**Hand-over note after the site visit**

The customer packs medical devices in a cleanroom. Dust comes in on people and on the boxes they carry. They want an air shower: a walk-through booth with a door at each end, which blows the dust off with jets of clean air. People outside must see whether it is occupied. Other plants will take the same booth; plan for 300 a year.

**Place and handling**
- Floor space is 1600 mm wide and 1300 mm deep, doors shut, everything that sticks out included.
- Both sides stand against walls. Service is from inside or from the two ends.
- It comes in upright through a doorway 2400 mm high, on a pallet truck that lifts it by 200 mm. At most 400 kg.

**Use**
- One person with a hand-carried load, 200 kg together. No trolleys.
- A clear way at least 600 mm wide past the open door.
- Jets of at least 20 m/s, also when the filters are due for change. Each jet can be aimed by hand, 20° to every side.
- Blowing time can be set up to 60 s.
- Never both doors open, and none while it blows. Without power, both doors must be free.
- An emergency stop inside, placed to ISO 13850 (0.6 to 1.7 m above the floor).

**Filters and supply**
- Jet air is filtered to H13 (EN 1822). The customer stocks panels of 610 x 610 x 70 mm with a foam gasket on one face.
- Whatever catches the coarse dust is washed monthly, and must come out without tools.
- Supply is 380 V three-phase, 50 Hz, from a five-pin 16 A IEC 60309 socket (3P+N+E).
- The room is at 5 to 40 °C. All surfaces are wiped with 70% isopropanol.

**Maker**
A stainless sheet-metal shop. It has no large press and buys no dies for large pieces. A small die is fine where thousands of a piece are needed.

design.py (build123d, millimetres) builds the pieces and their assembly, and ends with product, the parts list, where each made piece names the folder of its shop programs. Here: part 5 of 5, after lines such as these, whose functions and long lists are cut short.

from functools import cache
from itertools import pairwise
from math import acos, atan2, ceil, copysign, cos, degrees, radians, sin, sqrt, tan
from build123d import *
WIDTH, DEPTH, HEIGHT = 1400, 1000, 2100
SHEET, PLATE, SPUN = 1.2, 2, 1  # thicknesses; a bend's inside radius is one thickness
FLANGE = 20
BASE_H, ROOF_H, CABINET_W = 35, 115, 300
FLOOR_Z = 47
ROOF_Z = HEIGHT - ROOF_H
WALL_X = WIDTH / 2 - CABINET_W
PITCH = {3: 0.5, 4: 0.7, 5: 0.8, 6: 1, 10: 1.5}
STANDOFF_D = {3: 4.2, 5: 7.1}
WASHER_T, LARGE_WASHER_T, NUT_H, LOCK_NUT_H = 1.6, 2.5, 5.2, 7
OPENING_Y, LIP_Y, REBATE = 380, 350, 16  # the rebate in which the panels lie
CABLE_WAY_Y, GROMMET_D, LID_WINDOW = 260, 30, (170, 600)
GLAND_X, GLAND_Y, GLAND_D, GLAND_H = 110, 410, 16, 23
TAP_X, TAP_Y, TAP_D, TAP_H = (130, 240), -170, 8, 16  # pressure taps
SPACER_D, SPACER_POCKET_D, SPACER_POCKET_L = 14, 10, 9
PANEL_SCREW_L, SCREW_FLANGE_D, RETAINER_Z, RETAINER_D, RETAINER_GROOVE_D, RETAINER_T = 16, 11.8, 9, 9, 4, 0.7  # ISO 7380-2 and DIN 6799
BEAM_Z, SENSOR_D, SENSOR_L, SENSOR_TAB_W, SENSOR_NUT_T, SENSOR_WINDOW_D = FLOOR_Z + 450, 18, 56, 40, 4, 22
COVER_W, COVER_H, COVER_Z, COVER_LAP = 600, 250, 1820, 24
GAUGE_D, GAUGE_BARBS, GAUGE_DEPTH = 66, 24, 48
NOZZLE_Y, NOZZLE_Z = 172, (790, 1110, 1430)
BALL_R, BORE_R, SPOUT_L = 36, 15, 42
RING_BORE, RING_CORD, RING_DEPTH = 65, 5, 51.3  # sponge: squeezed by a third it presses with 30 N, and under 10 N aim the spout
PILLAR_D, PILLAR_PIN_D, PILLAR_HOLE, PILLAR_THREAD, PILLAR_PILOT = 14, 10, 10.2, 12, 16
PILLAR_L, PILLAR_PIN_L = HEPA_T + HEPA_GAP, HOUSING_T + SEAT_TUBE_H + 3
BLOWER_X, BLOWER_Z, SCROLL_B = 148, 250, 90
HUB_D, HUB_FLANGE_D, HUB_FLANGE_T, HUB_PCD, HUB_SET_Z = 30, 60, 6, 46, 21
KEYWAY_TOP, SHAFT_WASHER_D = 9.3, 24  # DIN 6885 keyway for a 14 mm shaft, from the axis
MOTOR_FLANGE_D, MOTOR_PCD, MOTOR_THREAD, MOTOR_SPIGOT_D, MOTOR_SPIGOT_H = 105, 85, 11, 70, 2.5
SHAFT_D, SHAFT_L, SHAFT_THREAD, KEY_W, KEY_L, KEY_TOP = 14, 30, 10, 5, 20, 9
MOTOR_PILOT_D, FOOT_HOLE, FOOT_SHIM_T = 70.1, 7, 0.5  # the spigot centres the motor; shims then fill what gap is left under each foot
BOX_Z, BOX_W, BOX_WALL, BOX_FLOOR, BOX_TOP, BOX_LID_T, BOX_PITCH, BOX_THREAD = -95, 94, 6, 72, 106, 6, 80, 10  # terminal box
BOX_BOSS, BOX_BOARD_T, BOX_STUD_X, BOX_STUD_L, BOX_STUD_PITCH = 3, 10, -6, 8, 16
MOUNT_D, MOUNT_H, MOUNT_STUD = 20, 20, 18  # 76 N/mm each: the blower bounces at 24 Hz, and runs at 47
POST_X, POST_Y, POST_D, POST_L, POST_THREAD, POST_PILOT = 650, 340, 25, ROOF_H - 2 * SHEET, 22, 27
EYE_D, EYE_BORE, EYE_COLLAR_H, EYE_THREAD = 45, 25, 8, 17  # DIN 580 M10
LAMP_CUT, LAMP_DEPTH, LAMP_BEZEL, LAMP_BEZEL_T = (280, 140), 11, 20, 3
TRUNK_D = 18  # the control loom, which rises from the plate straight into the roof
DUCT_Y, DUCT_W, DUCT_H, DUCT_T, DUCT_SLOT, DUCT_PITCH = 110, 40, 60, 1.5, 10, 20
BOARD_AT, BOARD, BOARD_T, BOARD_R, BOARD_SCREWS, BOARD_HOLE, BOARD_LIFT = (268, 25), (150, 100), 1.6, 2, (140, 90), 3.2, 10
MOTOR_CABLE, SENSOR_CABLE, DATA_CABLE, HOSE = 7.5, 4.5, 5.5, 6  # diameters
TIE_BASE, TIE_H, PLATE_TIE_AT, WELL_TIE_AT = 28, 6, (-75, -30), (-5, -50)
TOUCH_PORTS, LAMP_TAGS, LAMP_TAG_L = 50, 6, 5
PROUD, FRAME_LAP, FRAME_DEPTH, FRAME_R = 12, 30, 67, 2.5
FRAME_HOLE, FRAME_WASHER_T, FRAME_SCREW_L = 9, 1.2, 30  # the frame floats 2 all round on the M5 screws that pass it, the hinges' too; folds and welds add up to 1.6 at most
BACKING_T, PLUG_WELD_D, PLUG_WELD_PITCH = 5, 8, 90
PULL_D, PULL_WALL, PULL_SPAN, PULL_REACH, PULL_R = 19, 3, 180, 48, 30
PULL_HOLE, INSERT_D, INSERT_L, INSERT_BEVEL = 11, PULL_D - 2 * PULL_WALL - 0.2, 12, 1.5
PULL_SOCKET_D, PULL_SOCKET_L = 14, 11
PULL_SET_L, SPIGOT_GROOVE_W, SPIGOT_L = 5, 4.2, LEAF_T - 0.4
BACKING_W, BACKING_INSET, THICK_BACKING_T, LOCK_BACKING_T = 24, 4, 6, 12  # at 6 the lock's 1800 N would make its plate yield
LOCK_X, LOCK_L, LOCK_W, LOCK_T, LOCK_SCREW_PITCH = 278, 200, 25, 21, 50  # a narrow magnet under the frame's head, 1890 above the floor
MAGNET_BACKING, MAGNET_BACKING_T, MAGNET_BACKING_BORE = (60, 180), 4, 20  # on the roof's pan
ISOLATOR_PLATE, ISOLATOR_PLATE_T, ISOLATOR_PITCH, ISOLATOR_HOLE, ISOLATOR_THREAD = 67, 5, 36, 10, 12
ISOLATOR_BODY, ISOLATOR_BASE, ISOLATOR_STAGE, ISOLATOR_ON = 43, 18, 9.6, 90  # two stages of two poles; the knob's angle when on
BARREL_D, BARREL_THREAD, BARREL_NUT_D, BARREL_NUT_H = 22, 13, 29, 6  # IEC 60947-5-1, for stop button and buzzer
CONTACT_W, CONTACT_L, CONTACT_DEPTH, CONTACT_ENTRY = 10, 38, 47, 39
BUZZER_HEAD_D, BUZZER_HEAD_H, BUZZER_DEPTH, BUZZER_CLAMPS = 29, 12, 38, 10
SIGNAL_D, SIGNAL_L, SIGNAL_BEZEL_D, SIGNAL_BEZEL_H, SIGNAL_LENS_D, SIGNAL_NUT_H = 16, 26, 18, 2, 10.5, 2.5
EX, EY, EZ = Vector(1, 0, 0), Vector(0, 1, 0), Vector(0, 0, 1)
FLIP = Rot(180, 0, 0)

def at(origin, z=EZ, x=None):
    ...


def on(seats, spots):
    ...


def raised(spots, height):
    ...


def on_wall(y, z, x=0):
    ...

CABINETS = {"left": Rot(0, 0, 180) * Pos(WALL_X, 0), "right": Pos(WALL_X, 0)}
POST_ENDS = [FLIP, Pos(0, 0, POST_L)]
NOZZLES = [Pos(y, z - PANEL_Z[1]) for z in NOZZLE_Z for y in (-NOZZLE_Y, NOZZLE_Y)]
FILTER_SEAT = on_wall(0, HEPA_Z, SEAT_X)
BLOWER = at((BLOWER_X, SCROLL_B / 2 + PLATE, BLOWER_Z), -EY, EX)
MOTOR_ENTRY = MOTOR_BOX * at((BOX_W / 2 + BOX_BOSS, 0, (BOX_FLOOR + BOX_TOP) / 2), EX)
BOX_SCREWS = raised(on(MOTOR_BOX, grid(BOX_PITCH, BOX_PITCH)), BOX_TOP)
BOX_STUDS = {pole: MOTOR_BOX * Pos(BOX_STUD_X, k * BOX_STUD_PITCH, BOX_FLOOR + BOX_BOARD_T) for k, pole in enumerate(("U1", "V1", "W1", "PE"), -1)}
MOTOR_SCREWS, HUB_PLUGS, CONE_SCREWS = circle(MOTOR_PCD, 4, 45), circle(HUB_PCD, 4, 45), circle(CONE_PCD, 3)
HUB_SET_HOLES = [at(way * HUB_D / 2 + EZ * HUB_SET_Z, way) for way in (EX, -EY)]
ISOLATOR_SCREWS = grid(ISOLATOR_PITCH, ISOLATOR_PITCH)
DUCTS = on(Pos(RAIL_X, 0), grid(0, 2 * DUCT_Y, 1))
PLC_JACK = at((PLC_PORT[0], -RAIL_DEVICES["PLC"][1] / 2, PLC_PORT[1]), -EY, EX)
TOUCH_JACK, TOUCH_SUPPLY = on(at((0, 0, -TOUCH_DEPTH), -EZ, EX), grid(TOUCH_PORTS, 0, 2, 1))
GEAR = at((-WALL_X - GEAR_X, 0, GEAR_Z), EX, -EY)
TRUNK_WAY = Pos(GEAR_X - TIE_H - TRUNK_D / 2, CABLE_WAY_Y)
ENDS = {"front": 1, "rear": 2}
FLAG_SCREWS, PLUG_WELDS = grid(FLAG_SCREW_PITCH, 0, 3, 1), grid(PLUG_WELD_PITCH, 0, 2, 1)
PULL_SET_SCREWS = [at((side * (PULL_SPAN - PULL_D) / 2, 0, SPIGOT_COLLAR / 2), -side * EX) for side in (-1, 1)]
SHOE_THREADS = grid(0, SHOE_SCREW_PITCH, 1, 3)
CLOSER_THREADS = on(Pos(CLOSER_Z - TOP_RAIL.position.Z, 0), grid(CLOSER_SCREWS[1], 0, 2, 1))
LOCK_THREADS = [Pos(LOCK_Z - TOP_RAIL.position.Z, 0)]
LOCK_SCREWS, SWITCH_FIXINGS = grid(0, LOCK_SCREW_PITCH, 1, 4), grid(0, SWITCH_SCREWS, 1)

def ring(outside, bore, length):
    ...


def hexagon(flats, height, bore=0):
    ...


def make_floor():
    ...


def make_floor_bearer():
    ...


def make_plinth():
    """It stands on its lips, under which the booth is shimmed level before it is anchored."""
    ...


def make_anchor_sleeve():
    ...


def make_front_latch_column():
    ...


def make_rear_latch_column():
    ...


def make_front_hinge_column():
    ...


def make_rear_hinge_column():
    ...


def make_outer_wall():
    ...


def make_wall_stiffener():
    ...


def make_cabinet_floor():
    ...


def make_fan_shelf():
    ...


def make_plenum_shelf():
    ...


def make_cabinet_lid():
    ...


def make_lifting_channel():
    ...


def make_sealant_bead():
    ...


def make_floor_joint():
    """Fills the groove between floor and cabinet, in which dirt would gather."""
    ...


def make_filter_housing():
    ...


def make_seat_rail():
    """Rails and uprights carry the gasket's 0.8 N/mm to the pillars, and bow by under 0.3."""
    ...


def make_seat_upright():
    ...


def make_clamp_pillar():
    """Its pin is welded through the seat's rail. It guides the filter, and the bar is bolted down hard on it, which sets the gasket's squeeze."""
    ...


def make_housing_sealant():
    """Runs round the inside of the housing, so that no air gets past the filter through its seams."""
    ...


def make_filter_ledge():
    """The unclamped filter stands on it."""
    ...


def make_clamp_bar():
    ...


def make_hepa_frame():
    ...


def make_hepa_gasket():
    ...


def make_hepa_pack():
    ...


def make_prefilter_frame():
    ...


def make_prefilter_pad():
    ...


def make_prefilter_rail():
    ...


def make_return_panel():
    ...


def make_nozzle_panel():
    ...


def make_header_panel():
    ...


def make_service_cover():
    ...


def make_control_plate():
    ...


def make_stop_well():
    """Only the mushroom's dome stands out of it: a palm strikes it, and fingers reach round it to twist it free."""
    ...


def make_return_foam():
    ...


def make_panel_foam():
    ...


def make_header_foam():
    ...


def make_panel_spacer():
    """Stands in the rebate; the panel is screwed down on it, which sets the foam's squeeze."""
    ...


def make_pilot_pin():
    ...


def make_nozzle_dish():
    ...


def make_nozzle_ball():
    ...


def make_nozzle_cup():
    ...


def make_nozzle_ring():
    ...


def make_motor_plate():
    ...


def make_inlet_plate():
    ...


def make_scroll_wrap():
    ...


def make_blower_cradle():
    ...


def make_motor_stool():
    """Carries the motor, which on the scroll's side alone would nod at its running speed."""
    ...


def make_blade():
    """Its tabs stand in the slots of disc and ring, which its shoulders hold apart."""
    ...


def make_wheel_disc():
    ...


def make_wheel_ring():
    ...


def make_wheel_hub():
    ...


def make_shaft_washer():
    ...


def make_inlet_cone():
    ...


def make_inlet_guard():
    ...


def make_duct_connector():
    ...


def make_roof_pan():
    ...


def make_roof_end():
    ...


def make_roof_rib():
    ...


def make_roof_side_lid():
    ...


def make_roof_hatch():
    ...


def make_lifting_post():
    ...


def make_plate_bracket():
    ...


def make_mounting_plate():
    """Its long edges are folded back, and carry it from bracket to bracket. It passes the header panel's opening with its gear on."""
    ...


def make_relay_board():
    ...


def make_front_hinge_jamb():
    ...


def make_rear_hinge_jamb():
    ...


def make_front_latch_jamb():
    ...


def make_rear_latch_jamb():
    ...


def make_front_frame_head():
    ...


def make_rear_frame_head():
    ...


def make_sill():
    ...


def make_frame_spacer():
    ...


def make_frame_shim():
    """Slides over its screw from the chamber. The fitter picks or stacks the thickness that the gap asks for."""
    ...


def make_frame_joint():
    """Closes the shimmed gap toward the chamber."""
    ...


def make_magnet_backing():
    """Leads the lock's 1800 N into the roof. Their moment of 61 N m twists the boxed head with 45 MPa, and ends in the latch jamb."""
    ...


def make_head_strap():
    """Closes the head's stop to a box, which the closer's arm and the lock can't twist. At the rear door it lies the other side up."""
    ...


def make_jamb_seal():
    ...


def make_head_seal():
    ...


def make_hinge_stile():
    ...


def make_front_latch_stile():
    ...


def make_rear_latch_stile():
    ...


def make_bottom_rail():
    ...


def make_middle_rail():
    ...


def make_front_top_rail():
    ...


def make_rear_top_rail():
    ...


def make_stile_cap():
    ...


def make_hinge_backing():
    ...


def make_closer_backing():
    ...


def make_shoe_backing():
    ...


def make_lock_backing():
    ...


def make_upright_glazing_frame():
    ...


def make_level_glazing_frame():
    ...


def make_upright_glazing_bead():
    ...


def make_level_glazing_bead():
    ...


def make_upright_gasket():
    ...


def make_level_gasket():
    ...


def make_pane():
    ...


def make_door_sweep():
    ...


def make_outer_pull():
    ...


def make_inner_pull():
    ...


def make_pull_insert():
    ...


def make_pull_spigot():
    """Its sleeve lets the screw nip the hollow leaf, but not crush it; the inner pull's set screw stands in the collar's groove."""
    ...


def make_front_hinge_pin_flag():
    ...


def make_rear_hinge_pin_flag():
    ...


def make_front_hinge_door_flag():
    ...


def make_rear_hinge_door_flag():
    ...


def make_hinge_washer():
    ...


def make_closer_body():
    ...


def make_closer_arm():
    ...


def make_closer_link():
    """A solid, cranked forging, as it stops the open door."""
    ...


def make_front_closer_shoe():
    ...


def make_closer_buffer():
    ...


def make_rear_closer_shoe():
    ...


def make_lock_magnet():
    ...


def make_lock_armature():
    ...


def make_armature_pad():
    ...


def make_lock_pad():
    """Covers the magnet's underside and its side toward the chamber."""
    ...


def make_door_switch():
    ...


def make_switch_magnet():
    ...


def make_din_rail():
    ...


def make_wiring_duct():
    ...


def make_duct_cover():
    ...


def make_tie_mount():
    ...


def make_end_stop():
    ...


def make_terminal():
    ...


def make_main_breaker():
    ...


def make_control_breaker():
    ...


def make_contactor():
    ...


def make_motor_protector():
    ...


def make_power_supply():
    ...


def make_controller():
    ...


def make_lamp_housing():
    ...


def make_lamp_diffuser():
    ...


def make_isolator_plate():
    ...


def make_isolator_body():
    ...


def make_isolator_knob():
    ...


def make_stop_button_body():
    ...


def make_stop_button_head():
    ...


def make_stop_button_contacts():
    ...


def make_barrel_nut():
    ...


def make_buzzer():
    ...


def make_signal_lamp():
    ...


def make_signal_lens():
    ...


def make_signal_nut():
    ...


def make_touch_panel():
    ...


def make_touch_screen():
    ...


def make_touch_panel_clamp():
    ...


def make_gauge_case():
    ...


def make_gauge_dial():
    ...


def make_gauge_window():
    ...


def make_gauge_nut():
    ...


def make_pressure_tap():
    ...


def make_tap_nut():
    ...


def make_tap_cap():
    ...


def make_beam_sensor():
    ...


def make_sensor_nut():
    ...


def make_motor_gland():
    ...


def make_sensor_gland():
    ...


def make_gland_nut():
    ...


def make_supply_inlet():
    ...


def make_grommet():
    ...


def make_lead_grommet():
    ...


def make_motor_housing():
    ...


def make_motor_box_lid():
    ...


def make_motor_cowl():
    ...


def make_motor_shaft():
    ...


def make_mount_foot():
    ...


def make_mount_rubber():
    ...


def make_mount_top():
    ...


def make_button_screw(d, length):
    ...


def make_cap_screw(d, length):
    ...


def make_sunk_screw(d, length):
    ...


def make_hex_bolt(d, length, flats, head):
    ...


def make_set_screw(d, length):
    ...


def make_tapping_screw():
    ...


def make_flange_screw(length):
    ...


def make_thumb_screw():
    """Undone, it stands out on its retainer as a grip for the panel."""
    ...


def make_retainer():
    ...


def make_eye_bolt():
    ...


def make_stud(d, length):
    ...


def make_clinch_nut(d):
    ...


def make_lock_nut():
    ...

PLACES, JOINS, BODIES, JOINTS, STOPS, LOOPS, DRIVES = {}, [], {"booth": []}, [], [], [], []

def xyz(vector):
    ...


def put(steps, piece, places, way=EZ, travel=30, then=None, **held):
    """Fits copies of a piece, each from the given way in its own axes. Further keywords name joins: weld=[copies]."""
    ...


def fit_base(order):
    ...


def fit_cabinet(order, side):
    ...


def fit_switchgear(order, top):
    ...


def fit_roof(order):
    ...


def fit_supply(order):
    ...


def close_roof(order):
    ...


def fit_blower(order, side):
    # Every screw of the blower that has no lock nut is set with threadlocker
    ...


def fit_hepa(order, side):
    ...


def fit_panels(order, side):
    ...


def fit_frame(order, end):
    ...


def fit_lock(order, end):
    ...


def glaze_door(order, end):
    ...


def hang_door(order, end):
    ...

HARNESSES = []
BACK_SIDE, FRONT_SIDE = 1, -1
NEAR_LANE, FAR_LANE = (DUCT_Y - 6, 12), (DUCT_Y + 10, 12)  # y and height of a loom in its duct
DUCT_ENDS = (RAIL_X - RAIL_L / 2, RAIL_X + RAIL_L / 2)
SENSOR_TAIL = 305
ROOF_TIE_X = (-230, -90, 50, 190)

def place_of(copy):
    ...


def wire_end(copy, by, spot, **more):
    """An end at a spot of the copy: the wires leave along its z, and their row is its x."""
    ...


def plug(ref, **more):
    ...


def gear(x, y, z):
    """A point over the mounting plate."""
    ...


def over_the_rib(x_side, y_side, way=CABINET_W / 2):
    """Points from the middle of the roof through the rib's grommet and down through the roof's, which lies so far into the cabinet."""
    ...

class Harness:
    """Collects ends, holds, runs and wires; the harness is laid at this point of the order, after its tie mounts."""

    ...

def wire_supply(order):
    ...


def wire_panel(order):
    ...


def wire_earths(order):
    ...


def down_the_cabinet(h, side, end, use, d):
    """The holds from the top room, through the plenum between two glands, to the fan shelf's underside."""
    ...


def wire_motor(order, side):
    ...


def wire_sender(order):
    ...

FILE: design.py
def wire_controls(order):
    """One bundle crosses the roof, where it serves lamp and locks, and parts in the right cabinet's top room for door switches, beam, control plate and touch panel."""
    stop = [at((0, side * CONTACT_L / 2, -CONTACT_ENTRY), EY * side, EX) for side in (1, -1)]
    tags = at((0, 0, -SIGNAL_L - LAMP_TAG_L), -EZ, EX)
    h = Harness(order, "Controls", **{ref: plug(ref, fitted_in_place=True) for ref in ("J5", "J6", "J7", "J8", "J9")},
                plc=wire_end("PLC-1", "RJ45", PLC_JACK, fitted_in_place=True),  # field plugs
                sensor=wire_end("Beam receiver-1", "lead", at((0, 0, -SENSOR_L), -EZ)),
                **{f"{end}_{unit}": wire_end(f"{piece}-{number}", "screw", FLIP) for end, number in ENDS.items() for unit, piece in (("lock", "Lock magnet"), ("switch", "Door switch"))},
                lamp=wire_end("Lamp housing-1", "screw", at((100, LAMP_CUT[1] / 2 - 0.5, -7), EY, EX)),
                stop_in=wire_end("Stop button contacts-1", "ferrule", stop[0], pitch=CONTACT_W),
                stop_out=wire_end("Stop button contacts-1", "ferrule", stop[1], pitch=CONTACT_W),
                wait=wire_end("Wait lamp-1", "solder", tags, pitch=LAMP_TAGS), go=wire_end("Go lamp-1", "solder", tags, pitch=LAMP_TAGS),
                buzzer=wire_end("Buzzer-1", "ferrule", at((0, 0, -BUZZER_DEPTH), -EZ, EX), pitch=BUZZER_CLAMPS),
                touch=wire_end("Touch panel-1", "pluggable 5.08 2", TOUCH_SUPPLY, fitted_in_place=True),
                data=wire_end("Touch panel-1", "RJ45", TOUCH_JACK, fitted_in_place=True))
    gather = h.plate_tie(CABLE_WAY_Y, -100, EZ, TRUNK_D)
    riser = h.hold(gear(CABLE_WAY_Y, -165, TIE_H + TRUNK_D / 2), EZ)
    for ref, length in (("J5", 90), ("J6", 76), ("J7", 68), ("J8", 69), ("J9", 90)):
        h.run(ref, length, gather)
    h.run(gather, riser)
    jack, past_the_duct = (GEAR.inverse() * place_of("PLC-1") * PLC_JACK).position, h.plate_tie(215, -FAR_LANE[0], -EY, DATA_CABLE)
    h.run("plc", *[gear(x, -FAR_LANE[0], jack.Z) for x in (jack.X, DUCT_ENDS[1])], past_the_duct, dressed=True)
    h.run(past_the_duct, 70, riser)
    *near, lamp, locks = (h.floor_tie(x, -CABLE_WAY_Y, EX, TRUNK_D) for x in ROOF_TIE_X)
    drop, middle = h.hold((WALL_X + CABINET_W / 2, -CABLE_WAY_Y, COVER_Z), -EZ), h.shelf_tie(WALL_X + 190, -100, 14)
    h.run(riser, 465, *over_the_rib(-1, FRONT_SIDE, TRUNK_WAY.position.X)[-2::-1], *near, lamp, locks, *over_the_rib(1, FRONT_SIDE), drop, middle, cover="spiral")
    h.run(lamp, h.floor_tie(100, -170, EY, SENSOR_CABLE), 105, "lamp")
    h.run(drop, *down_the_cabinet(h, "right", "front", "Sensor", SENSOR_CABLE), SENSOR_TAIL, "sensor")
    rear, touch = h.shelf_tie(WALL_X + 165, 120, 12), h.shelf_tie(WALL_X + 150, 350, 7)
    h.run(middle, h.shelf_tie(WALL_X + 190, 10, 12), rear)
    h.run(rear, h.shelf_tie(WALL_X + 165, 235, 7), touch)
    for port in ("data", "touch"):
        h.run(touch, 145, port)
    for end, side, ref, stations, start in (("front", FRONT_SIDE, "J7", (-350,), [drop]),
                                            ("rear", BACK_SIDE, "J8", (-170, -40, 90, 220, 350), [rear, h.shelf_tie(WALL_X + 115, 235, SENSOR_CABLE)])):
        _, y, z = h.ends[f"{end}_switch"]["at"]
        h.run(locks, *[h.floor_tie(LOCK_X, station, EY, SENSOR_CABLE) for station in stations], 150, (LOCK_X, y - side * 25, ROOF_Z + 35), (LOCK_X, y, ROOF_Z), f"{end}_lock")
        ties = [h.tie(f"{end.title()} latch column-1", (WALL_X + SHEET, y - side * 30, z - rise), EZ, SENSOR_CABLE, EX) for rise in (220, 75)]
        h.run(*start, h.shelf_tie(WALL_X + 65, side * 350, SENSOR_CABLE), *ties, 150, (WALL_X + 50, y - side * 12, z + 12), (WALL_X + 10, y, z), f"{end}_switch")
        h.lead(ref, f"{end}_lock")
        h.lead(ref, f"{end}_switch", 3)
    plate = h.tie_to("Tie mount-1", 8)
    h.run(middle, 400, (WALL_X + 110, 70, COVER_Z - 170), plate, cover="spiral")
    for end, length in (("wait", 110), ("go", 150), ("buzzer", 145)):
        h.run(plate, length, end)
    by_the_well = h.tie_to("Tie mount-2", 5)
    h.run(plate, (WALL_X + 10, 50, COVER_Z), by_the_well)
    for end, length in (("stop_in", 125), ("stop_out", 140)):
        h.run(by_the_well, length, end)
    h.signals("J9", stop_in=2, stop_out=2, wait=2, go=2, touch=2, buzzer=2)
    h.lead("J5", "lamp")
    h.lead("J6", "sensor", count=3)
    h.cable("Cat6 cable", DATA_CABLE, "plc", "data")


def pipe_gauge(order):
    for name, tap, side, length in (("Clean side hose", 3, 1, 260), ("Fan side hose", 4, -1, 340)):
        h = Harness(order, name, tap=wire_end(f"Pressure tap-{tap}", "fitting", Pos(0, 0, TAP_H)),
                    gauge=wire_end("Gauge case-1", "fitting", at((side * GAUGE_BARBS / 2, 0, -GAUGE_DEPTH), -EZ)))
        h.run("tap", length, "gauge")
        h.cable("PU hose 6x4", HOSE, "tap", "gauge")


def fit_all():
    order, closing = [], []
    fit_base(order)
    for side in CABINETS:
        fit_cabinet(order, side)
    fit_roof(order)
    fit_switchgear(order, GEAR)
    fit_supply(order)
    for side in CABINETS:
        fit_blower(order, side)
    for end in ENDS:
        fit_frame(order, end)
        fit_lock(closing, end)
    for fit in (fit_hepa, fit_panels):
        for side in CABINETS:
            fit(closing, side)
    for wire in (wire_supply, wire_panel, wire_earths, wire_sender, wire_controls, pipe_gauge):  # ends on later units are connected as those go in
        wire(order)
    for side in CABINETS:
        wire_motor(order, side)
    for k, duct in enumerate(raised(on(GEAR, DUCTS), DUCT_H), 1):
        put(order, "Duct cover", duct, travel=CABINET_W, snap=[f"Wiring duct-{k}"])
    order += closing
    for fit in (hang_door, glaze_door):
        for end in ENDS:
            fit(order, end)
    close_roof(order)
    return order


def copies(piece, shape):
    return [place * shape for place in PLACES[piece]]


def made(*names, material="stainless steel 304", finish="stainless steel 304", **more):
    return {name: {"folder": name.lower().replace(" ", "_"), "material": material, "finish": finish, **more} for name in names}


def bought(name, material, finish, grams, **more):
    return {"bought": name, "material": material, "finish": finish, "grams": grams, **more}


def standard(name, material="stainless steel 304"):
    return {"bought": name, "material": material, "finish": "stainless steel 304"}


def threads(d, start, end, spots=(Pos(),), male=False, pitch=None):
    return [{"male": male, "d": d, "pitch": pitch or PITCH[d], "from": xyz((spot * Pos(0, 0, start)).position), "to": xyz((spot * Pos(0, 0, end)).position)} for spot in spots]


if __name__ == "__main__":
    order = fit_all()
    assembly = Compound(children=[
        *copies("Floor", make_floor()),  # Floor
        *copies("Floor bearer", make_floor_bearer()),  # Floor bearer
        *copies("Plinth", make_plinth()),  # Plinth
        *copies("Anchor sleeve", make_anchor_sleeve()),  # Anchor sleeve
        *copies("Outer wall", make_outer_wall()),  # Outer wall
        *copies("Wall stiffener", make_wall_stiffener()),  # Wall stiffener
        *copies("Filter housing", make_filter_housing()),  # Filter housing
        *copies("Filter ledge", make_filter_ledge()),  # Filter ledge
        *copies("Seat rail", make_seat_rail()),  # Seat rail
        *copies("Seat upright", make_seat_upright()),  # Seat upright
        *copies("Clamp pillar", make_clamp_pillar()),  # Clamp pillar
        *copies("Front hinge column", make_front_hinge_column()),  # Front hinge column
        *copies("Rear hinge column", make_rear_hinge_column()),  # Rear hinge column
        *copies("Fan shelf", make_fan_shelf()),  # Fan shelf
        *copies("Plenum shelf", make_plenum_shelf()),  # Plenum shelf
        *copies("Hinge backing", make_hinge_backing()),  # Hinge backing
        *copies("Cabinet floor", make_cabinet_floor()),  # Cabinet floor
        *copies("Cabinet lid", make_cabinet_lid()),  # Cabinet lid
        *copies("Lifting channel", make_lifting_channel()),  # Lifting channel
        *copies("Sealant bead", make_sealant_bead()),  # Sealant bead
        *copies("Housing sealant", make_housing_sealant()),  # Housing sealant
        *copies("Floor joint", make_floor_joint()),  # Floor joint
        *copies("Sensor gland", make_sensor_gland()),  # Sensor gland
        *copies("Motor gland", make_motor_gland()),  # Motor gland
        *copies("Gland nut", make_gland_nut()),  # Gland nut
        *copies("Pressure tap", make_pressure_tap()),  # Pressure tap
        *copies("Tap nut", make_tap_nut()),  # Tap nut
        *copies("Tap cap", make_tap_cap()),  # Tap cap
        *copies("Front latch column", make_front_latch_column()),  # Front latch column
        *copies("Rear latch column", make_rear_latch_column()),  # Rear latch column
        *copies("Lead grommet", make_lead_grommet()),  # Lead grommet
        *copies("Roof pan", make_roof_pan()),  # Roof pan
        *copies("Roof end", make_roof_end()),  # Roof end
        *copies("Roof rib", make_roof_rib()),  # Roof rib
        *copies("Grommet", make_grommet()),  # Grommet
        *copies("Lifting post", make_lifting_post()),  # Lifting post
        *copies("Plate bracket", make_plate_bracket()),  # Plate bracket
        *copies("Mounting plate", make_mounting_plate()),  # Mounting plate
        *copies("DIN rail", make_din_rail()),  # DIN rail
        *copies("End stop", make_end_stop()),  # End stop
        *copies("Terminal", make_terminal()),  # Terminal
        *copies("PLC", make_controller()),  # PLC
        *copies("Power supply", make_power_supply()),  # Power supply
        *copies("Motor protector", make_motor_protector()),  # Motor protector
        *copies("Contactor", make_contactor()),  # Contactor
        *copies("Control breaker", make_control_breaker()),  # Control breaker
        *copies("Main breaker", make_main_breaker()),  # Main breaker
        *copies("Earth terminal", make_terminal()),  # Earth terminal
        *copies("Wiring duct", make_wiring_duct()),  # Wiring duct
        *copies("Duct cover", make_duct_cover()),  # Duct cover
        *copies("Tie mount", make_tie_mount()),  # Tie mount
        *copies("Motor entry gland", make_motor_gland()),  # Motor entry gland
        *copies("Relay board", make_relay_board()),  # Relay board
        *copies("Supply inlet", make_supply_inlet()),  # Supply inlet
        *copies("Isolator body", make_isolator_body()),  # Isolator body
        *copies("Isolator plate", make_isolator_plate()),  # Isolator plate
        *copies("Isolator knob", make_isolator_knob()),  # Isolator knob
        *copies("Lamp housing", make_lamp_housing()),  # Lamp housing
        *copies("Lamp diffuser", make_lamp_diffuser()),  # Lamp diffuser
        *copies("Motor plate", make_motor_plate()),  # Motor plate
        *copies("Scroll wrap", make_scroll_wrap()),  # Scroll wrap
        *copies("Inlet plate", make_inlet_plate()),  # Inlet plate
        *copies("Blower cradle", make_blower_cradle()),  # Blower cradle
        *copies("Motor stool", make_motor_stool()),  # Motor stool
        *copies("Motor housing", make_motor_housing()),  # Motor housing
        *copies("Motor box lid", make_motor_box_lid()),  # Motor box lid
        *copies("Motor cowl", make_motor_cowl()),  # Motor cowl
        *copies("Motor shaft", make_motor_shaft()),  # Motor shaft
        *copies("Wheel disc", make_wheel_disc()),  # Wheel disc
        *copies("Blade", make_blade()),  # Blade
        *copies("Wheel ring", make_wheel_ring()),  # Wheel ring
        *copies("Wheel hub", make_wheel_hub()),  # Wheel hub
        *copies("Shaft washer", make_shaft_washer()),  # Shaft washer
        *copies("Inlet cone", make_inlet_cone()),  # Inlet cone
        *copies("Inlet guard", make_inlet_guard()),  # Inlet guard
        *copies("Mount rubber", make_mount_rubber()),  # Mount rubber
        *copies("Mount foot", make_mount_foot()),  # Mount foot
        *copies("Mount top", make_mount_top()),  # Mount top
        *copies("Duct connector", make_duct_connector()),  # Duct connector
        *copies("Sensor nut", make_sensor_nut()),  # Sensor nut
        *copies("Beam sender", make_beam_sensor()),  # Beam sender
        *copies("Beam receiver", make_beam_sensor()),  # Beam receiver
        *copies("HEPA frame", make_hepa_frame()),  # HEPA frame
        *copies("HEPA pack", make_hepa_pack()),  # HEPA pack
        *copies("HEPA gasket", make_hepa_gasket()),  # HEPA gasket
        *copies("Clamp bar", make_clamp_bar()),  # Clamp bar
        *copies("Return panel", make_return_panel()),  # Return panel
        *copies("Return foam", make_return_foam()),  # Return foam
        *copies("Panel spacer", make_panel_spacer()),  # Panel spacer
        *copies("Pilot pin", make_pilot_pin()),  # Pilot pin
        *copies("Prefilter rail", make_prefilter_rail()),  # Prefilter rail
        *copies("Prefilter frame", make_prefilter_frame()),  # Prefilter frame
        *copies("Prefilter pad", make_prefilter_pad()),  # Prefilter pad
        *copies("Nozzle panel", make_nozzle_panel()),  # Nozzle panel
        *copies("Nozzle dish", make_nozzle_dish()),  # Nozzle dish
        *copies("Nozzle ball", make_nozzle_ball()),  # Nozzle ball
        *copies("Nozzle O-ring", make_nozzle_ring()),  # Nozzle O-ring
        *copies("Nozzle cup", make_nozzle_cup()),  # Nozzle cup
        *copies("Panel foam", make_panel_foam()),  # Panel foam
        *copies("Header panel", make_header_panel()),  # Header panel
        *copies("Header foam", make_header_foam()),  # Header foam
        *copies("Service cover", make_service_cover()),  # Service cover
        *copies("Control plate", make_control_plate()),  # Control plate
        *copies("Stop well", make_stop_well()),  # Stop well
        *copies("Touch panel", make_touch_panel()),  # Touch panel
        *copies("Touch screen", make_touch_screen()),  # Touch screen
        *copies("Touch panel clamp", make_touch_panel_clamp()),  # Touch panel clamp
        *copies("Stop button body", make_stop_button_body()),  # Stop button body
        *copies("Stop button head", make_stop_button_head()),  # Stop button head
        *copies("Stop button nut", make_barrel_nut()),  # Stop button nut
        *copies("Stop button contacts", make_stop_button_contacts()),  # Stop button contacts
        *copies("Wait lamp", make_signal_lamp()),  # Wait lamp
        *copies("Wait lamp lens", make_signal_lens()),  # Wait lamp lens
        *copies("Wait lamp nut", make_signal_nut()),  # Wait lamp nut
        *copies("Go lamp", make_signal_lamp()),  # Go lamp
        *copies("Go lamp lens", make_signal_lens()),  # Go lamp lens
        *copies("Go lamp nut", make_signal_nut()),  # Go lamp nut
        *copies("Buzzer", make_buzzer()),  # Buzzer
        *copies("Buzzer nut", make_barrel_nut()),  # Buzzer nut
        *copies("Gauge case", make_gauge_case()),  # Gauge case
        *copies("Gauge dial", make_gauge_dial()),  # Gauge dial
        *copies("Gauge window", make_gauge_window()),  # Gauge window
        *copies("Gauge nut", make_gauge_nut()),  # Gauge nut
        *copies("Front frame head", make_front_frame_head()),  # Front frame head
        *copies("Frame spacer", make_frame_spacer()),  # Frame spacer
        *copies("Frame shim", make_frame_shim()),  # Frame shim
        *copies("Frame joint", make_frame_joint()),  # Frame joint
        *copies("Head strap", make_head_strap()),  # Head strap
        *copies("Shoe backing", make_shoe_backing()),  # Shoe backing
        *copies("Front hinge jamb", make_front_hinge_jamb()),  # Front hinge jamb
        *copies("Front latch jamb", make_front_latch_jamb()),  # Front latch jamb
        *copies("Sill", make_sill()),  # Sill
        *copies("Jamb seal", make_jamb_seal()),  # Jamb seal
        *copies("Head seal", make_head_seal()),  # Head seal
        *copies("Magnet backing", make_magnet_backing()),  # Magnet backing
        *copies("Lock magnet", make_lock_magnet()),  # Lock magnet
        *copies("Lock pad", make_lock_pad()),  # Lock pad
        *copies("Door switch", make_door_switch()),  # Door switch
        *copies("Rear frame head", make_rear_frame_head()),  # Rear frame head
        *copies("Rear hinge jamb", make_rear_hinge_jamb()),  # Rear hinge jamb
        *copies("Rear latch jamb", make_rear_latch_jamb()),  # Rear latch jamb
        *copies("Front hinge pin flag", make_front_hinge_pin_flag()),  # Front hinge pin flag
        *copies("Hinge washer", make_hinge_washer()),  # Hinge washer
        *copies("Hinge stile", make_hinge_stile()),  # Hinge stile
        *copies("Front top rail", make_front_top_rail()),  # Front top rail
        *copies("Closer backing", make_closer_backing()),  # Closer backing
        *copies("Lock backing", make_lock_backing()),  # Lock backing
        *copies("Middle rail", make_middle_rail()),  # Middle rail
        *copies("Bottom rail", make_bottom_rail()),  # Bottom rail
        *copies("Front latch stile", make_front_latch_stile()),  # Front latch stile
        *copies("Stile cap", make_stile_cap()),  # Stile cap
        *copies("Outer pull", make_outer_pull()),  # Outer pull
        *copies("Pull insert", make_pull_insert()),  # Pull insert
        *copies("Pull spigot", make_pull_spigot()),  # Pull spigot
        *copies("Inner pull", make_inner_pull()),  # Inner pull
        *copies("Door sweep", make_door_sweep()),  # Door sweep
        *copies("Armature pad", make_armature_pad()),  # Armature pad
        *copies("Lock armature", make_lock_armature()),  # Lock armature
        *copies("Switch magnet", make_switch_magnet()),  # Switch magnet
        *copies("Front hinge door flag", make_front_hinge_door_flag()),  # Front hinge door flag
        *copies("Closer body", make_closer_body()),  # Closer body
        *copies("Closer arm", make_closer_arm()),  # Closer arm
        *copies("Closer link", make_closer_link()),  # Closer link
        *copies("Closer buffer", make_closer_buffer()),  # Closer buffer
        *copies("Front closer shoe", make_front_closer_shoe()),  # Front closer shoe
        *copies("Rear hinge pin flag", make_rear_hinge_pin_flag()),  # Rear hinge pin flag
        *copies("Rear top rail", make_rear_top_rail()),  # Rear top rail
        *copies("Rear latch stile", make_rear_latch_stile()),  # Rear latch stile
        *copies("Rear hinge door flag", make_rear_hinge_door_flag()),  # Rear hinge door flag
        *copies("Rear closer shoe", make_rear_closer_shoe()),  # Rear closer shoe
        *copies("Pane", make_pane()),  # Pane
        *copies("Upright gasket", make_upright_gasket()),  # Upright gasket
        *copies("Level gasket", make_level_gasket()),  # Level gasket
        *copies("Upright glazing frame", make_upright_glazing_frame()),  # Upright glazing frame
        *copies("Level glazing frame", make_level_glazing_frame()),  # Level glazing frame
        *copies("Upright glazing bead", make_upright_glazing_bead()),  # Upright glazing bead
        *copies("Level glazing bead", make_level_glazing_bead()),  # Level glazing bead
        *copies("Roof side lid", make_roof_side_lid()),  # Roof side lid
        *copies("Roof hatch", make_roof_hatch()),  # Roof hatch
        *copies("Button screw M3x6", make_button_screw(3, 6)),  # Button screw M3x6
        *copies("Button screw M4x12", make_button_screw(4, 12)),  # Button screw M4x12
        *copies("Button screw M4x8", make_button_screw(4, 8)),  # Button screw M4x8
        *copies("Button screw M5x10", make_button_screw(5, 10)),  # Button screw M5x10
        *copies("Button screw M5x16", make_button_screw(5, 16)),  # Button screw M5x16
        *copies("Button screw M5x8", make_button_screw(5, 8)),  # Button screw M5x8
        *copies("Button screw M6x12", make_button_screw(6, 12)),  # Button screw M6x12
        *copies("Button screw M6x16", make_button_screw(6, 16)),  # Button screw M6x16
        *copies("Cap screw M4x50", make_cap_screw(4, 50)),  # Cap screw M4x50
        *copies("Cap screw M6x60", make_cap_screw(6, 60)),  # Cap screw M6x60
        *copies("Clinch nut M4", make_clinch_nut(4)),  # Clinch nut M4
        *copies("Clinch nut M5", make_clinch_nut(5)),  # Clinch nut M5
        *copies("Clinch nut M6", make_clinch_nut(6)),  # Clinch nut M6
        *copies("Earth stud", make_stud(6, 20)),  # Earth stud
        *copies("Eye bolt", make_eye_bolt()),  # Eye bolt
        *copies("Flange screw", make_flange_screw(PANEL_SCREW_L)),  # Flange screw
        *copies("Flange screw M5x30", make_flange_screw(FRAME_SCREW_L)),  # Flange screw M5x30
        *copies("Foot shim", ring(12, 6.1, FOOT_SHIM_T)),  # Foot shim
        *copies("Hex bolt M10x20", make_hex_bolt(10, 20, 16, 6.4)),  # Hex bolt M10x20
        *copies("Hex bolt M6x12", make_hex_bolt(6, 12, 10, 4)),  # Hex bolt M6x12
        *copies("Hex bolt M6x25", make_hex_bolt(6, 25, 10, 4)),  # Hex bolt M6x25
        *copies("Large washer M10", ring(30, 10.5, LARGE_WASHER_T)),  # Large washer M10
        *copies("Large washer M5", ring(15, 5.3, FRAME_WASHER_T)),  # Large washer M5
        *copies("Nozzle stud", make_stud(3, 8)),  # Nozzle stud
        *copies("Nut M3", hexagon(5.5, 2.4, 3)),  # Nut M3
        *copies("Nut M4", hexagon(7, 3.2, 4)),  # Nut M4
        *copies("Nut M6", hexagon(10, NUT_H, 6)),  # Nut M6
        *copies("Lock nut M6", make_lock_nut()),  # Lock nut M6
        *copies("Retainer", make_retainer()),  # Retainer
        *copies("Set screw", make_set_screw(4, PULL_SET_L)),  # Set screw
        *copies("Set screw M5x8", make_set_screw(5, 8)),  # Set screw M5x8
        *copies("Standoff M3", ring(STANDOFF_D[3], 3, BOARD_LIFT)),  # Standoff M3
        *copies("Sunk screw M5x12", make_sunk_screw(5, 12)),  # Sunk screw M5x12
        *copies("Sunk screw M6x20", make_sunk_screw(6, 20)),  # Sunk screw M6x20
        *copies("Tapping screw", make_tapping_screw()),  # Tapping screw
        *copies("Thumb screw", make_thumb_screw()),  # Thumb screw
        *copies("Washer M6", ring(12, 6.4, WASHER_T)),  # Washer M6
    ])

    STEEL, HARD_STEEL = "stainless steel 304", "stainless steel 17-4PH"  # what clinches into the sheet is harder than it
    MOTOR = "IEC induction motor 71 B34, feet and face, 0.55 kW, 2800 rpm, 230/400 V"
    MOUNT = "rubber buffer mount 20 x 20 M6, two studs 18 mm"
    HEPA_FILTER = "HEPA filter H13, 610 x 610 x 70, mini-pleat, with face gasket"
    PREFILTER = "panel filter G4, 595 x 295 x 22, washable"
    FOAM_TAPE, SEALANT = "self-adhesive closed-cell EPDM foam tape", "neutral-cure silicone sealant"
    DOOR_CLOSER = "hydraulic door closer EN 3, with return spring, backcheck, forged parallel arm and cushioned stop"
    LEFT_HINGE, RIGHT_HINGE = (f"lift-off flag hinge 140 x 92 x 3, {hand}, screwed, 60 kg a pair" for hand in ("left", "right"))
    MAIN_SWITCH = "rotary cam switch 16 A, 2 positions 0-1, 4-pole, as padlockable main switch, plate 67 x 67"
    CEILING_LAMP = "recessed LED panel lamp 24 V 12 W, 320 x 180, with polycarbonate cover"
    TOUCH_PANEL = "touch panel 4.3 inch, cut-out 123 x 99, 24 V"
    STOP_BUTTON = "emergency stop button 22 mm, 40 mm head, twist release, 2 NC"
    RED_LAMP, GREEN_LAMP = (f"LED signal lamp 16 mm with solder tags, 24 V DC, {colour}" for colour in ("red", "green"))
    BUZZER = "panel buzzer 22 mm, 24 V DC 20 mA, 80 dB, screw terminals"
    GAUGE = "differential pressure gauge 0 to 500 Pa, 74 mm, panel mounted"

    product = {
        "name": "Stainless air shower",
        "yearly": 300,
        "pieces": {
            **made("Floor", "Floor bearer", "Plinth", "Anchor sleeve"),
            **made("Front hinge column", "Rear hinge column", "Front latch column", "Rear latch column", "Outer wall", "Wall stiffener", "Plate bracket"),
            **made("Cabinet floor", "Fan shelf", "Plenum shelf", "Cabinet lid", "Lifting channel", "Filter housing", "Filter ledge", "Seat rail", "Seat upright", "Clamp bar"),
            **made("Clamp pillar", threads=threads(6, PILLAR_L, PILLAR_L - PILLAR_THREAD)),
            **made("Return panel", "Prefilter rail", "Nozzle panel", "Header panel", "Service cover", "Control plate", "Stop well"),
            **made("Nozzle dish", "Nozzle ball", "Outer pull", finish="polished stainless steel"),
            **made("Nozzle cup", "Motor plate", "Inlet plate", "Scroll wrap", "Blower cradle", "Motor stool", "Inlet cone", "Inlet guard"),
            **made("Wheel disc", "Wheel ring", "Blade", "Shaft washer"),
            **made("Wheel hub", threads=threads(5, 0, KEYWAY_TOP - HUB_D / 2, HUB_SET_HOLES)),
            **made("Roof pan", "Roof end", "Roof rib", "Roof side lid", "Roof hatch"),
            **made("Lifting post", threads=threads(10, 0, -POST_THREAD, POST_ENDS)),
            **made("Mounting plate", material="galvanised steel DX51D", finish="zinc steel"),
            **made("Relay board", material="FR4", finish="green plastic"),
            **made("Front hinge jamb", "Rear hinge jamb", "Front latch jamb", "Rear latch jamb", "Front frame head", "Rear frame head", "Sill", "Head strap", "Frame spacer", "Frame shim"),
            **made("Magnet backing", threads=threads(4, 0, -MAGNET_BACKING_T, LOCK_SCREWS)),
            **made("Hinge stile", "Front latch stile", "Rear latch stile", "Front top rail", "Rear top rail", "Middle rail", "Bottom rail", "Stile cap", "Pull spigot"),
            **made("Hinge backing", threads=threads(5, 0, -BACKING_T, FLAG_SCREWS)),
            **made("Closer backing", threads=threads(5, 0, -BACKING_T, CLOSER_THREADS)),
            **made("Shoe backing", threads=threads(6, 0, -THICK_BACKING_T, SHOE_THREADS)),
            **made("Lock backing", threads=threads(6, 0, -LOCK_BACKING_T, LOCK_THREADS)),
            **made("Inner pull", finish="polished stainless steel", threads=threads(4, 0, (PULL_SOCKET_D - PULL_D) / 2, PULL_SET_SCREWS)),
            **made("Pull insert", threads=threads(6, 0, INSERT_L)),
            **made("Upright gasket", "Level gasket", material="rubber EPDM", finish="black rubber"),
            **made("Upright glazing frame", "Level glazing frame", "Upright glazing bead", "Level glazing bead", material="PVC", finish="black plastic"),
            **made("Jamb seal", "Head seal", "Door sweep", material="silicone", finish="dark grey rubber"),
            "Pane": bought("toughened glass pane 602 x 726 x 5", "glass", "clear", 5460),
            "Front hinge pin flag": bought(LEFT_HINGE, STEEL, STEEL, 195),
            "Front hinge door flag": bought(LEFT_HINGE, STEEL, STEEL, 135),
            "Rear hinge pin flag": bought(RIGHT_HINGE, STEEL, STEEL, 195),
            "Rear hinge door flag": bought(RIGHT_HINGE, STEEL, STEEL, 135),
            "Hinge washer": bought("thrust washer 10 x 15 x 1, brass", "brass", "brass", 1),
            "Closer body": bought(DOOR_CLOSER, "aluminium", "silver paint", 850),
            "Closer arm": bought(DOOR_CLOSER, "steel", "silver paint", 450),
            "Closer link": bought(DOOR_CLOSER, "steel", "silver paint", 350),
            "Closer buffer": bought(DOOR_CLOSER, "cast polyurethane", "black rubber", 4),
            "Front closer shoe": bought(DOOR_CLOSER, "steel", "silver paint", 350),
            "Rear closer shoe": bought(DOOR_CLOSER, "steel", "silver paint", 350),
            "Lock magnet": bought("narrow electromagnetic lock 1800 N, 200 x 25 x 21, 24 V 4 W, fail-safe, screw terminals", "steel", "aluminium", 680),
            "Lock armature": bought("armature plate 180 x 20 x 10, with two guide pins", "steel", "zinc steel", 280),
            "Armature pad": bought("rubber washer 20 x 6.5 x 2", "rubber EPDM", "black rubber", 1),
            "Lock pad": bought("self-adhesive closed-cell silicone sponge angle 28 x 28 x 8, 170 long", "foam", "light grey rubber", 18),
            "Door switch": bought("reed door switch 50 x 14 x 12, 24 V 0.5 A, screw terminals", "ABS", "white plastic", 12),
            "Switch magnet": bought("actuating magnet in a case 50 x 14 x 12", "ABS", "white plastic", 14),
            "HEPA frame": bought(HEPA_FILTER, "aluminium", "aluminium", 2200),
            "HEPA pack": bought(HEPA_FILTER, "glass fibre paper", "white", 1300),
            "HEPA gasket": bought(HEPA_FILTER, "foam", "black foam", 35),
            "Prefilter frame": bought(PREFILTER, "aluminium", "aluminium", 380),
            "Prefilter pad": bought(PREFILTER, "polyester felt", "white", 70),
            "Return foam": bought(f"{FOAM_TAPE} 10 x 3", "foam", "black foam", 12),
            "Panel foam": bought(f"{FOAM_TAPE} 10 x 6", "foam", "black foam", 32),
            "Header foam": bought(f"{FOAM_TAPE} 10 x 3", "foam", "black foam", 10),
            "Sealant bead": bought(SEALANT, "silicone", "light grey rubber", 12),
            "Housing sealant": bought(SEALANT, "silicone", "light grey rubber", 100),
            "Floor joint": bought(SEALANT, "silicone", "light grey rubber", 140),
            "Frame joint": bought(SEALANT, "silicone", "light grey rubber", 40),
            "Nozzle O-ring": bought(f"soft closed-cell silicone sponge O-ring {RING_BORE} x {RING_CORD}", "foam", "light grey rubber", 1.2),
            "Motor housing": bought(MOTOR, "aluminium", "grey paint", 5300, threads=[
                *threads(6, 0, -MOTOR_THREAD, MOTOR_SCREWS), *threads(GLAND_D, 0, -BOX_BOSS - BOX_WALL, [MOTOR_ENTRY], pitch=1.5),
                *threads(4, 0, -BOX_THREAD, BOX_SCREWS), *threads(4, 0, BOX_STUD_L, BOX_STUDS.values(), male=True)]),
            "Motor box lid": bought(MOTOR, "aluminium", "grey paint", 100),
            "Motor cowl": bought(MOTOR, "mild steel", "black paint", 180),
            "Motor shaft": bought(MOTOR, "steel C45", "steel", 540, threads=threads(5, SHAFT_L, SHAFT_L - SHAFT_THREAD)),
            "Mount foot": bought(MOUNT, "zinc steel", "zinc steel", 8.6, threads=threads(6, 0, -MOUNT_STUD, male=True)),
            "Mount rubber": bought(MOUNT, "rubber NR", "black rubber", 5.6),
            "Mount top": bought(MOUNT, "zinc steel", "zinc steel", 8.6, threads=threads(6, MOUNT_H, MOUNT_H + MOUNT_STUD, male=True)),
            "Duct connector": bought("flexible duct connector 74 x 90 x 180, with steel flanges", "PVC", "dark grey plastic", 320),
            "DIN rail": bought("top-hat rail EN 60715 35 x 7.5, 460 long", "zinc steel", "zinc steel", 160),
            "Wiring duct": bought("slotted wiring duct 40 x 60, 460 long", "PVC", "grey plastic", 105),
            "Duct cover": bought("snap-on cover for a 40 mm wiring duct, 460 long", "PVC", "grey plastic", 50),
            "Tie mount": bought("self-adhesive cable tie mount 28 x 28", "PA6", "white plastic", 2),
            "End stop": bought("clip-on end stop for a 35 mm rail", "PA6", "grey plastic", 8),
            "Terminal": bought("rail terminal 2.5 mm2 24 A", "PA6-GF30 V0", "light grey plastic", 7.3),
            "Earth terminal": bought("rail earth terminal 2.5 mm2", "PA6-GF30 V0", "green plastic", 10),
            "Main breaker": bought("circuit breaker 3-pole C10 400 V", "PA6-GF30 V0", "light grey plastic", 300),
            "Control breaker": bought("circuit breaker 1-pole C2 230 V", "PA6-GF30 V0", "light grey plastic", 100),
            "Contactor": bought("contactor 3-pole 9 A, coil 24 V DC", "PA6-GF30 V0", "light grey plastic", 130),

            "Motor protector": bought("motor protection breaker 1 to 1.6 A 400 V, with signal contact", "PA6-GF30 V0", "dark grey plastic", 260),
            "Power supply": bought("rail power supply 24 V 2.5 A 60 W", "PC V0", "dark grey plastic", 190),
            "PLC": bought("compact PLC with RJ45 port, 14 inputs, 10 transistor outputs, 24 V", "PC V0", "light grey plastic", 415),
            "Isolator body": bought(MAIN_SWITCH, "PA6", "black plastic", 62, threads=threads(4, -SHEET, -SHEET - ISOLATOR_THREAD, ISOLATOR_SCREWS)),
            "Isolator plate": bought(MAIN_SWITCH, "ABS", "yellow plastic", 22),
            "Isolator knob": bought(MAIN_SWITCH, "PA6", "red plastic", 17),
            "Lamp housing": bought(CEILING_LAMP, "aluminium", "aluminium", 380),
            "Lamp diffuser": bought(CEILING_LAMP, "PC", "white plastic", 105),
            "Touch panel": bought(TOUCH_PANEL, "PC-ABS V0", "dark grey plastic", 339),
            "Touch screen": bought(TOUCH_PANEL, "glass", "black glass", 21),
            "Touch panel clamp": bought("panel mounting clip, ratchet frame for a 123 x 99 cut-out", "PC-ABS V0", "dark grey plastic", 19),
            "Stop button body": bought(STOP_BUTTON, "PA6", "yellow plastic", 14, threads=threads(BARREL_D, 0, -BARREL_THREAD, male=True, pitch=1.5)),
            "Stop button head": bought(STOP_BUTTON, "PA6", "red plastic", 14),
            "Stop button nut": bought(STOP_BUTTON, "PA6", "grey plastic", 4, threads=threads(BARREL_D, -PLATE, -PLATE - BARREL_NUT_H, pitch=1.5)),
            "Stop button contacts": bought(STOP_BUTTON, "PA6", "grey plastic", 28),
            "Wait lamp": bought(RED_LAMP, "brass", "nickel", 22.1, threads=threads(SIGNAL_D, 0, -SIGNAL_L, male=True, pitch=1)),
            "Wait lamp lens": bought(RED_LAMP, "PC", "red plastic", 0.4),
            "Wait lamp nut": bought(RED_LAMP, "brass", "nickel", 2.4, threads=threads(SIGNAL_D, 0, SIGNAL_NUT_H, pitch=1)),
            "Go lamp": bought(GREEN_LAMP, "brass", "nickel", 22.1, threads=threads(SIGNAL_D, 0, -SIGNAL_L, male=True, pitch=1)),
            "Go lamp lens": bought(GREEN_LAMP, "PC", "green plastic", 0.4),
            "Go lamp nut": bought(GREEN_LAMP, "brass", "nickel", 2.4, threads=threads(SIGNAL_D, 0, SIGNAL_NUT_H, pitch=1)),
            "Buzzer": bought(BUZZER, "PA6", "black plastic", 18, threads=threads(BARREL_D, 0, -BARREL_THREAD, male=True, pitch=1.5)),
            "Buzzer nut": bought(BUZZER, "PA6", "black plastic", 3, threads=threads(BARREL_D, -PLATE, -PLATE - BARREL_NUT_H, pitch=1.5)),
            "Gauge case": bought(GAUGE, "PA6", "black plastic", 150, threads=threads(GAUGE_D, 0, -36, male=True, pitch=1.5)),
            "Gauge dial": bought(GAUGE, "aluminium", "white paint", 8),
            "Gauge window": bought(GAUGE, "PC", "clear", 6),
            "Gauge nut": bought(GAUGE, "PA6", "black plastic", 8, threads=threads(GAUGE_D, 0, 6, pitch=1.5)),
            "Pressure tap": bought("bulkhead hose barb M8 x 1 for 4 mm bore", STEEL, STEEL, 7, threads=threads(TAP_D, 0, -8, male=True, pitch=1)),
            "Tap nut": standard("ISO4035 M8x1"),
            "Tap cap": bought("silicone cap for a 4 mm barb", "silicone", "red rubber", 0.5),
            **{f"Beam {half}": bought(f"photoelectric sensor M18, through-beam {half}, 24 V", "brass", "nickel", 45, threads=threads(SENSOR_D, 0, -50, male=True, pitch=1))
               for half in ("sender", "receiver")},
            "Sensor nut": bought("panel nut M18 x 1", "brass", "nickel", 7, threads=threads(SENSOR_D, 0, SENSOR_NUT_T, pitch=1)),
            **{f"{use} gland": bought(f"cable gland M16 x 1.5, nylon, IP68, shut on {cable} mm", "PA6", "light grey plastic", 6.4, threads=threads(GLAND_D, 0, -8, male=True, pitch=1.5))
               for use, cable in (("Motor", MOTOR_CABLE), ("Motor entry", MOTOR_CABLE), ("Sensor", SENSOR_CABLE))},
            "Gland nut": bought("nylon locknut M16 x 1.5", "PA6", "light grey plastic", 1.3, threads=threads(GLAND_D, 0, 5, pitch=1.5)),
            "Supply inlet": bought("mains power inlet IEC 60309, 400 V 16 A, 3P+N+E, panel mounted", "PA6", "red plastic", 150),
            "Grommet": bought("push-in rubber grommet for a 30 mm hole, 30 x 24, 1.2 mm panel", "rubber", "black rubber", 4),
            "Lead grommet": bought("push-in rubber grommet for a 12 mm hole, 12 x 8, 1.2 mm panel", "rubber", "black rubber", 1),
            "Eye bolt": bought("eye bolt DIN580 M10, 230 kg, stainless A2", STEEL, STEEL, 93, threads=threads(10, 0, -EYE_THREAD, male=True)),
            "Thumb screw": bought("captive knurled thumb screw M5 x 16, with collar, head 20 x 11.5", STEEL, STEEL, 21, threads=threads(5, -RETAINER_Z - 1, -PANEL_SCREW_L, male=True)),
            "Retainer": standard("DIN6799 4"),
            "Flange screw": bought("flanged button head screw M5 x 16, flange 11.8, stainless", STEEL, STEEL, 3.7, threads=threads(5, 0, -PANEL_SCREW_L, male=True)),
            "Flange screw M5x30": bought("flanged button head screw M5 x 30, flange 11.8, stainless", STEEL, STEEL, 5.5, threads=threads(5, 0, -FRAME_SCREW_L, male=True)),
            "Panel spacer": bought("self-clinching counterbored standoff M5 x 16, body 14, stainless", HARD_STEEL, STEEL, 12, threads=threads(5, REBATE - SPACER_POCKET_L, 0.1)),
            "Pilot pin": bought("self-clinching pilot pin 6 x 25, stainless", HARD_STEEL, STEEL, 5.5),
            "Foot shim": bought("shim ring 6 x 12 x 0.5, stainless, DIN 988", STEEL, STEEL, 0.3),
            "Large washer M10": bought("large or penny washer ISO7093 M10, 30 x 2.5, stainless", STEEL, STEEL, 12),
            "Large washer M5": bought("large or penny washer ISO7093 M5, 15 x 1.2, stainless", STEEL, STEEL, 1.5),
            **{f"Button screw {size}": standard(f"ISO7380 {size}") for size in ("M3x6", "M4x8", "M4x12", "M5x8", "M5x10", "M5x16", "M6x12", "M6x16")},
            **{f"Cap screw {size}": standard(f"ISO4762 {size}") for size in ("M4x50", "M6x60")},
            **{f"Sunk screw {size}": standard(f"ISO10642 {size}") for size in ("M5x12", "M6x20")},
            **{f"Hex bolt {size}": standard(f"ISO4017 {size}") for size in ("M6x12", "M6x25", "M10x20")},
            **{f"Clinch nut {size}": standard(f"CLINCH {size}", HARD_STEEL) for size in ("M4", "M5", "M6")},
            **{f"Nut {size}": standard(f"ISO4032 {size}") for size in ("M3", "M4", "M6")},
            "Lock nut M6": standard("ISO7040 M6"),
            "Washer M6": standard("ISO7089 M6"),
            "Set screw": standard("ISO4026 M4x5"),
            "Set screw M5x8": standard("ISO4026 M5x8"),
            "Tapping screw": standard("TAPPING 2.9x9.5", "stainless steel 420"),  # hardened, to form its thread in the tubes
            "Nozzle stud": standard("STUD M3x8", HARD_STEEL),
            "Earth stud": standard("STUD M6x20", HARD_STEEL),
            "Standoff M3": standard("STANDOFF M3x10"),
        },
        "bodies": BODIES,
        "joins": JOINS,
        "joints": JOINTS,
        "stops": STOPS,
        "loops": LOOPS,
        "drives": DRIVES,
        "tools": [{"on": "Floor-1", "at": [0, 0, FLOOR_Z], "payload_kg": 200}],
        "carries": [{"on": ["Floor-1"], "newtons": 2000}],
        "order": order,
        # 380 V 3N~ 50 Hz, 3.2 A, from a 16 A socket: inlet and isolator on the left cabinet's back, then main breaker C10 and contactor behind its service cover.
        #   Each motor, 1.4 A: its motor protector, four rail terminals, and 4G0.75 down the back of its cabinet to U1, W1, V1.
        #   Earth: rail terminals, to a stud on the mounting plate, a stud on the casing, both motors and the minus of the 24 V.
        # 24 V DC, 2.5 A: control breaker C2 and power supply, to J1 and the fuse of the relay board, which feeds all the rest.
        #   Stop button (J9): one contact feeds the net SAFE for contactor coil and lock magnets; the other tells the PLC.
        #   PLC inputs (J3): door switches (J7, J8), beam receiver (J6; sender J4), stop button, both motor protectors in series (J1).
        #   PLC outputs (J2): relays for the coil, 0.15 A (J1), the magnets, 0.17 A each (J7, J8), and the ceiling lamp, 0.5 A (J5);
        #   buzzer, wait and go lamps, 20 mA each (J9). Touch panel: 0.2 A from J9, and a data cable from the PLC.
        "harnesses": HARNESSES,
        "show": [
            {"move": {"isolator": ISOLATOR_ON, "front door": 90}, "seconds": 1.2},
            {"light": True, "move": {f"nozzle {k}.tilt": 18 for k in range(1, 2 * len(NOZZLES) + 1)}, "seconds": 0.6},
            {"move": {"front door": 0}, "seconds": 1},
            {"move": {"left blower": 2880, "right blower": 2880}, "seconds": 1.5, "steady": True},
            {"move": {"rear door": 90}, "seconds": 1.2},
            {"move": {"rear door": 0}, "seconds": 1},
        ],
        "spec": {
            "size": [WIDTH, DEPTH + 2 * (PROUD + PULL_REACH) + PULL_D, HEIGHT + EYE_D],  # over pulls and lifting eyes
            "grams": 300000,
            "volts": 380,
            "watts": 1200,
            "rpm": 2800,
            "range_c": [5, 40],
            "loads": [{"on": "Eye bolt-1", "newtons": 850, "way": [0, 0, 1]}],  # a quarter of the booth's weight
            "meets": ["filtered air", "isopropanol"],
            "mates": [["Motor plate-1", "PCD 85"], ["Motor plate-2", "PCD 85"], *[[f"Lifting post-{k}", "M10"] for k in range(1, 5)]],
            "flows": [  # in each cabinet: through the blower to the back of the HEPA filter, and from its face out of a nozzle
                {"of": "air", "bar": 0.008, "in": xyz((cabinet * start).position), "out": xyz((cabinet * end).position), "bore": bore}
                for cabinet in CABINETS.values()
                for start, end, bore in (
                    (BLOWER * Pos(0, 0, SCROLL_B), FILTER_SEAT * Pos(0, 0, -FLANGE), 8),  # the bore is that of one channel between two blades
                    (FILTER_SEAT * Pos(0, 0, PILLAR_L + FLANGE), on_wall(NOZZLE_Y, NOZZLE_Z[1], 5), 2 * BORE_R - 2),
                )
            ],
            "wetted": ["Filter housing-1", "Filter housing-2", "Nozzle panel-1", "Nozzle panel-2", "Nozzle ball-1", "Nozzle dish-1", "Floor-1"],
        },
    }
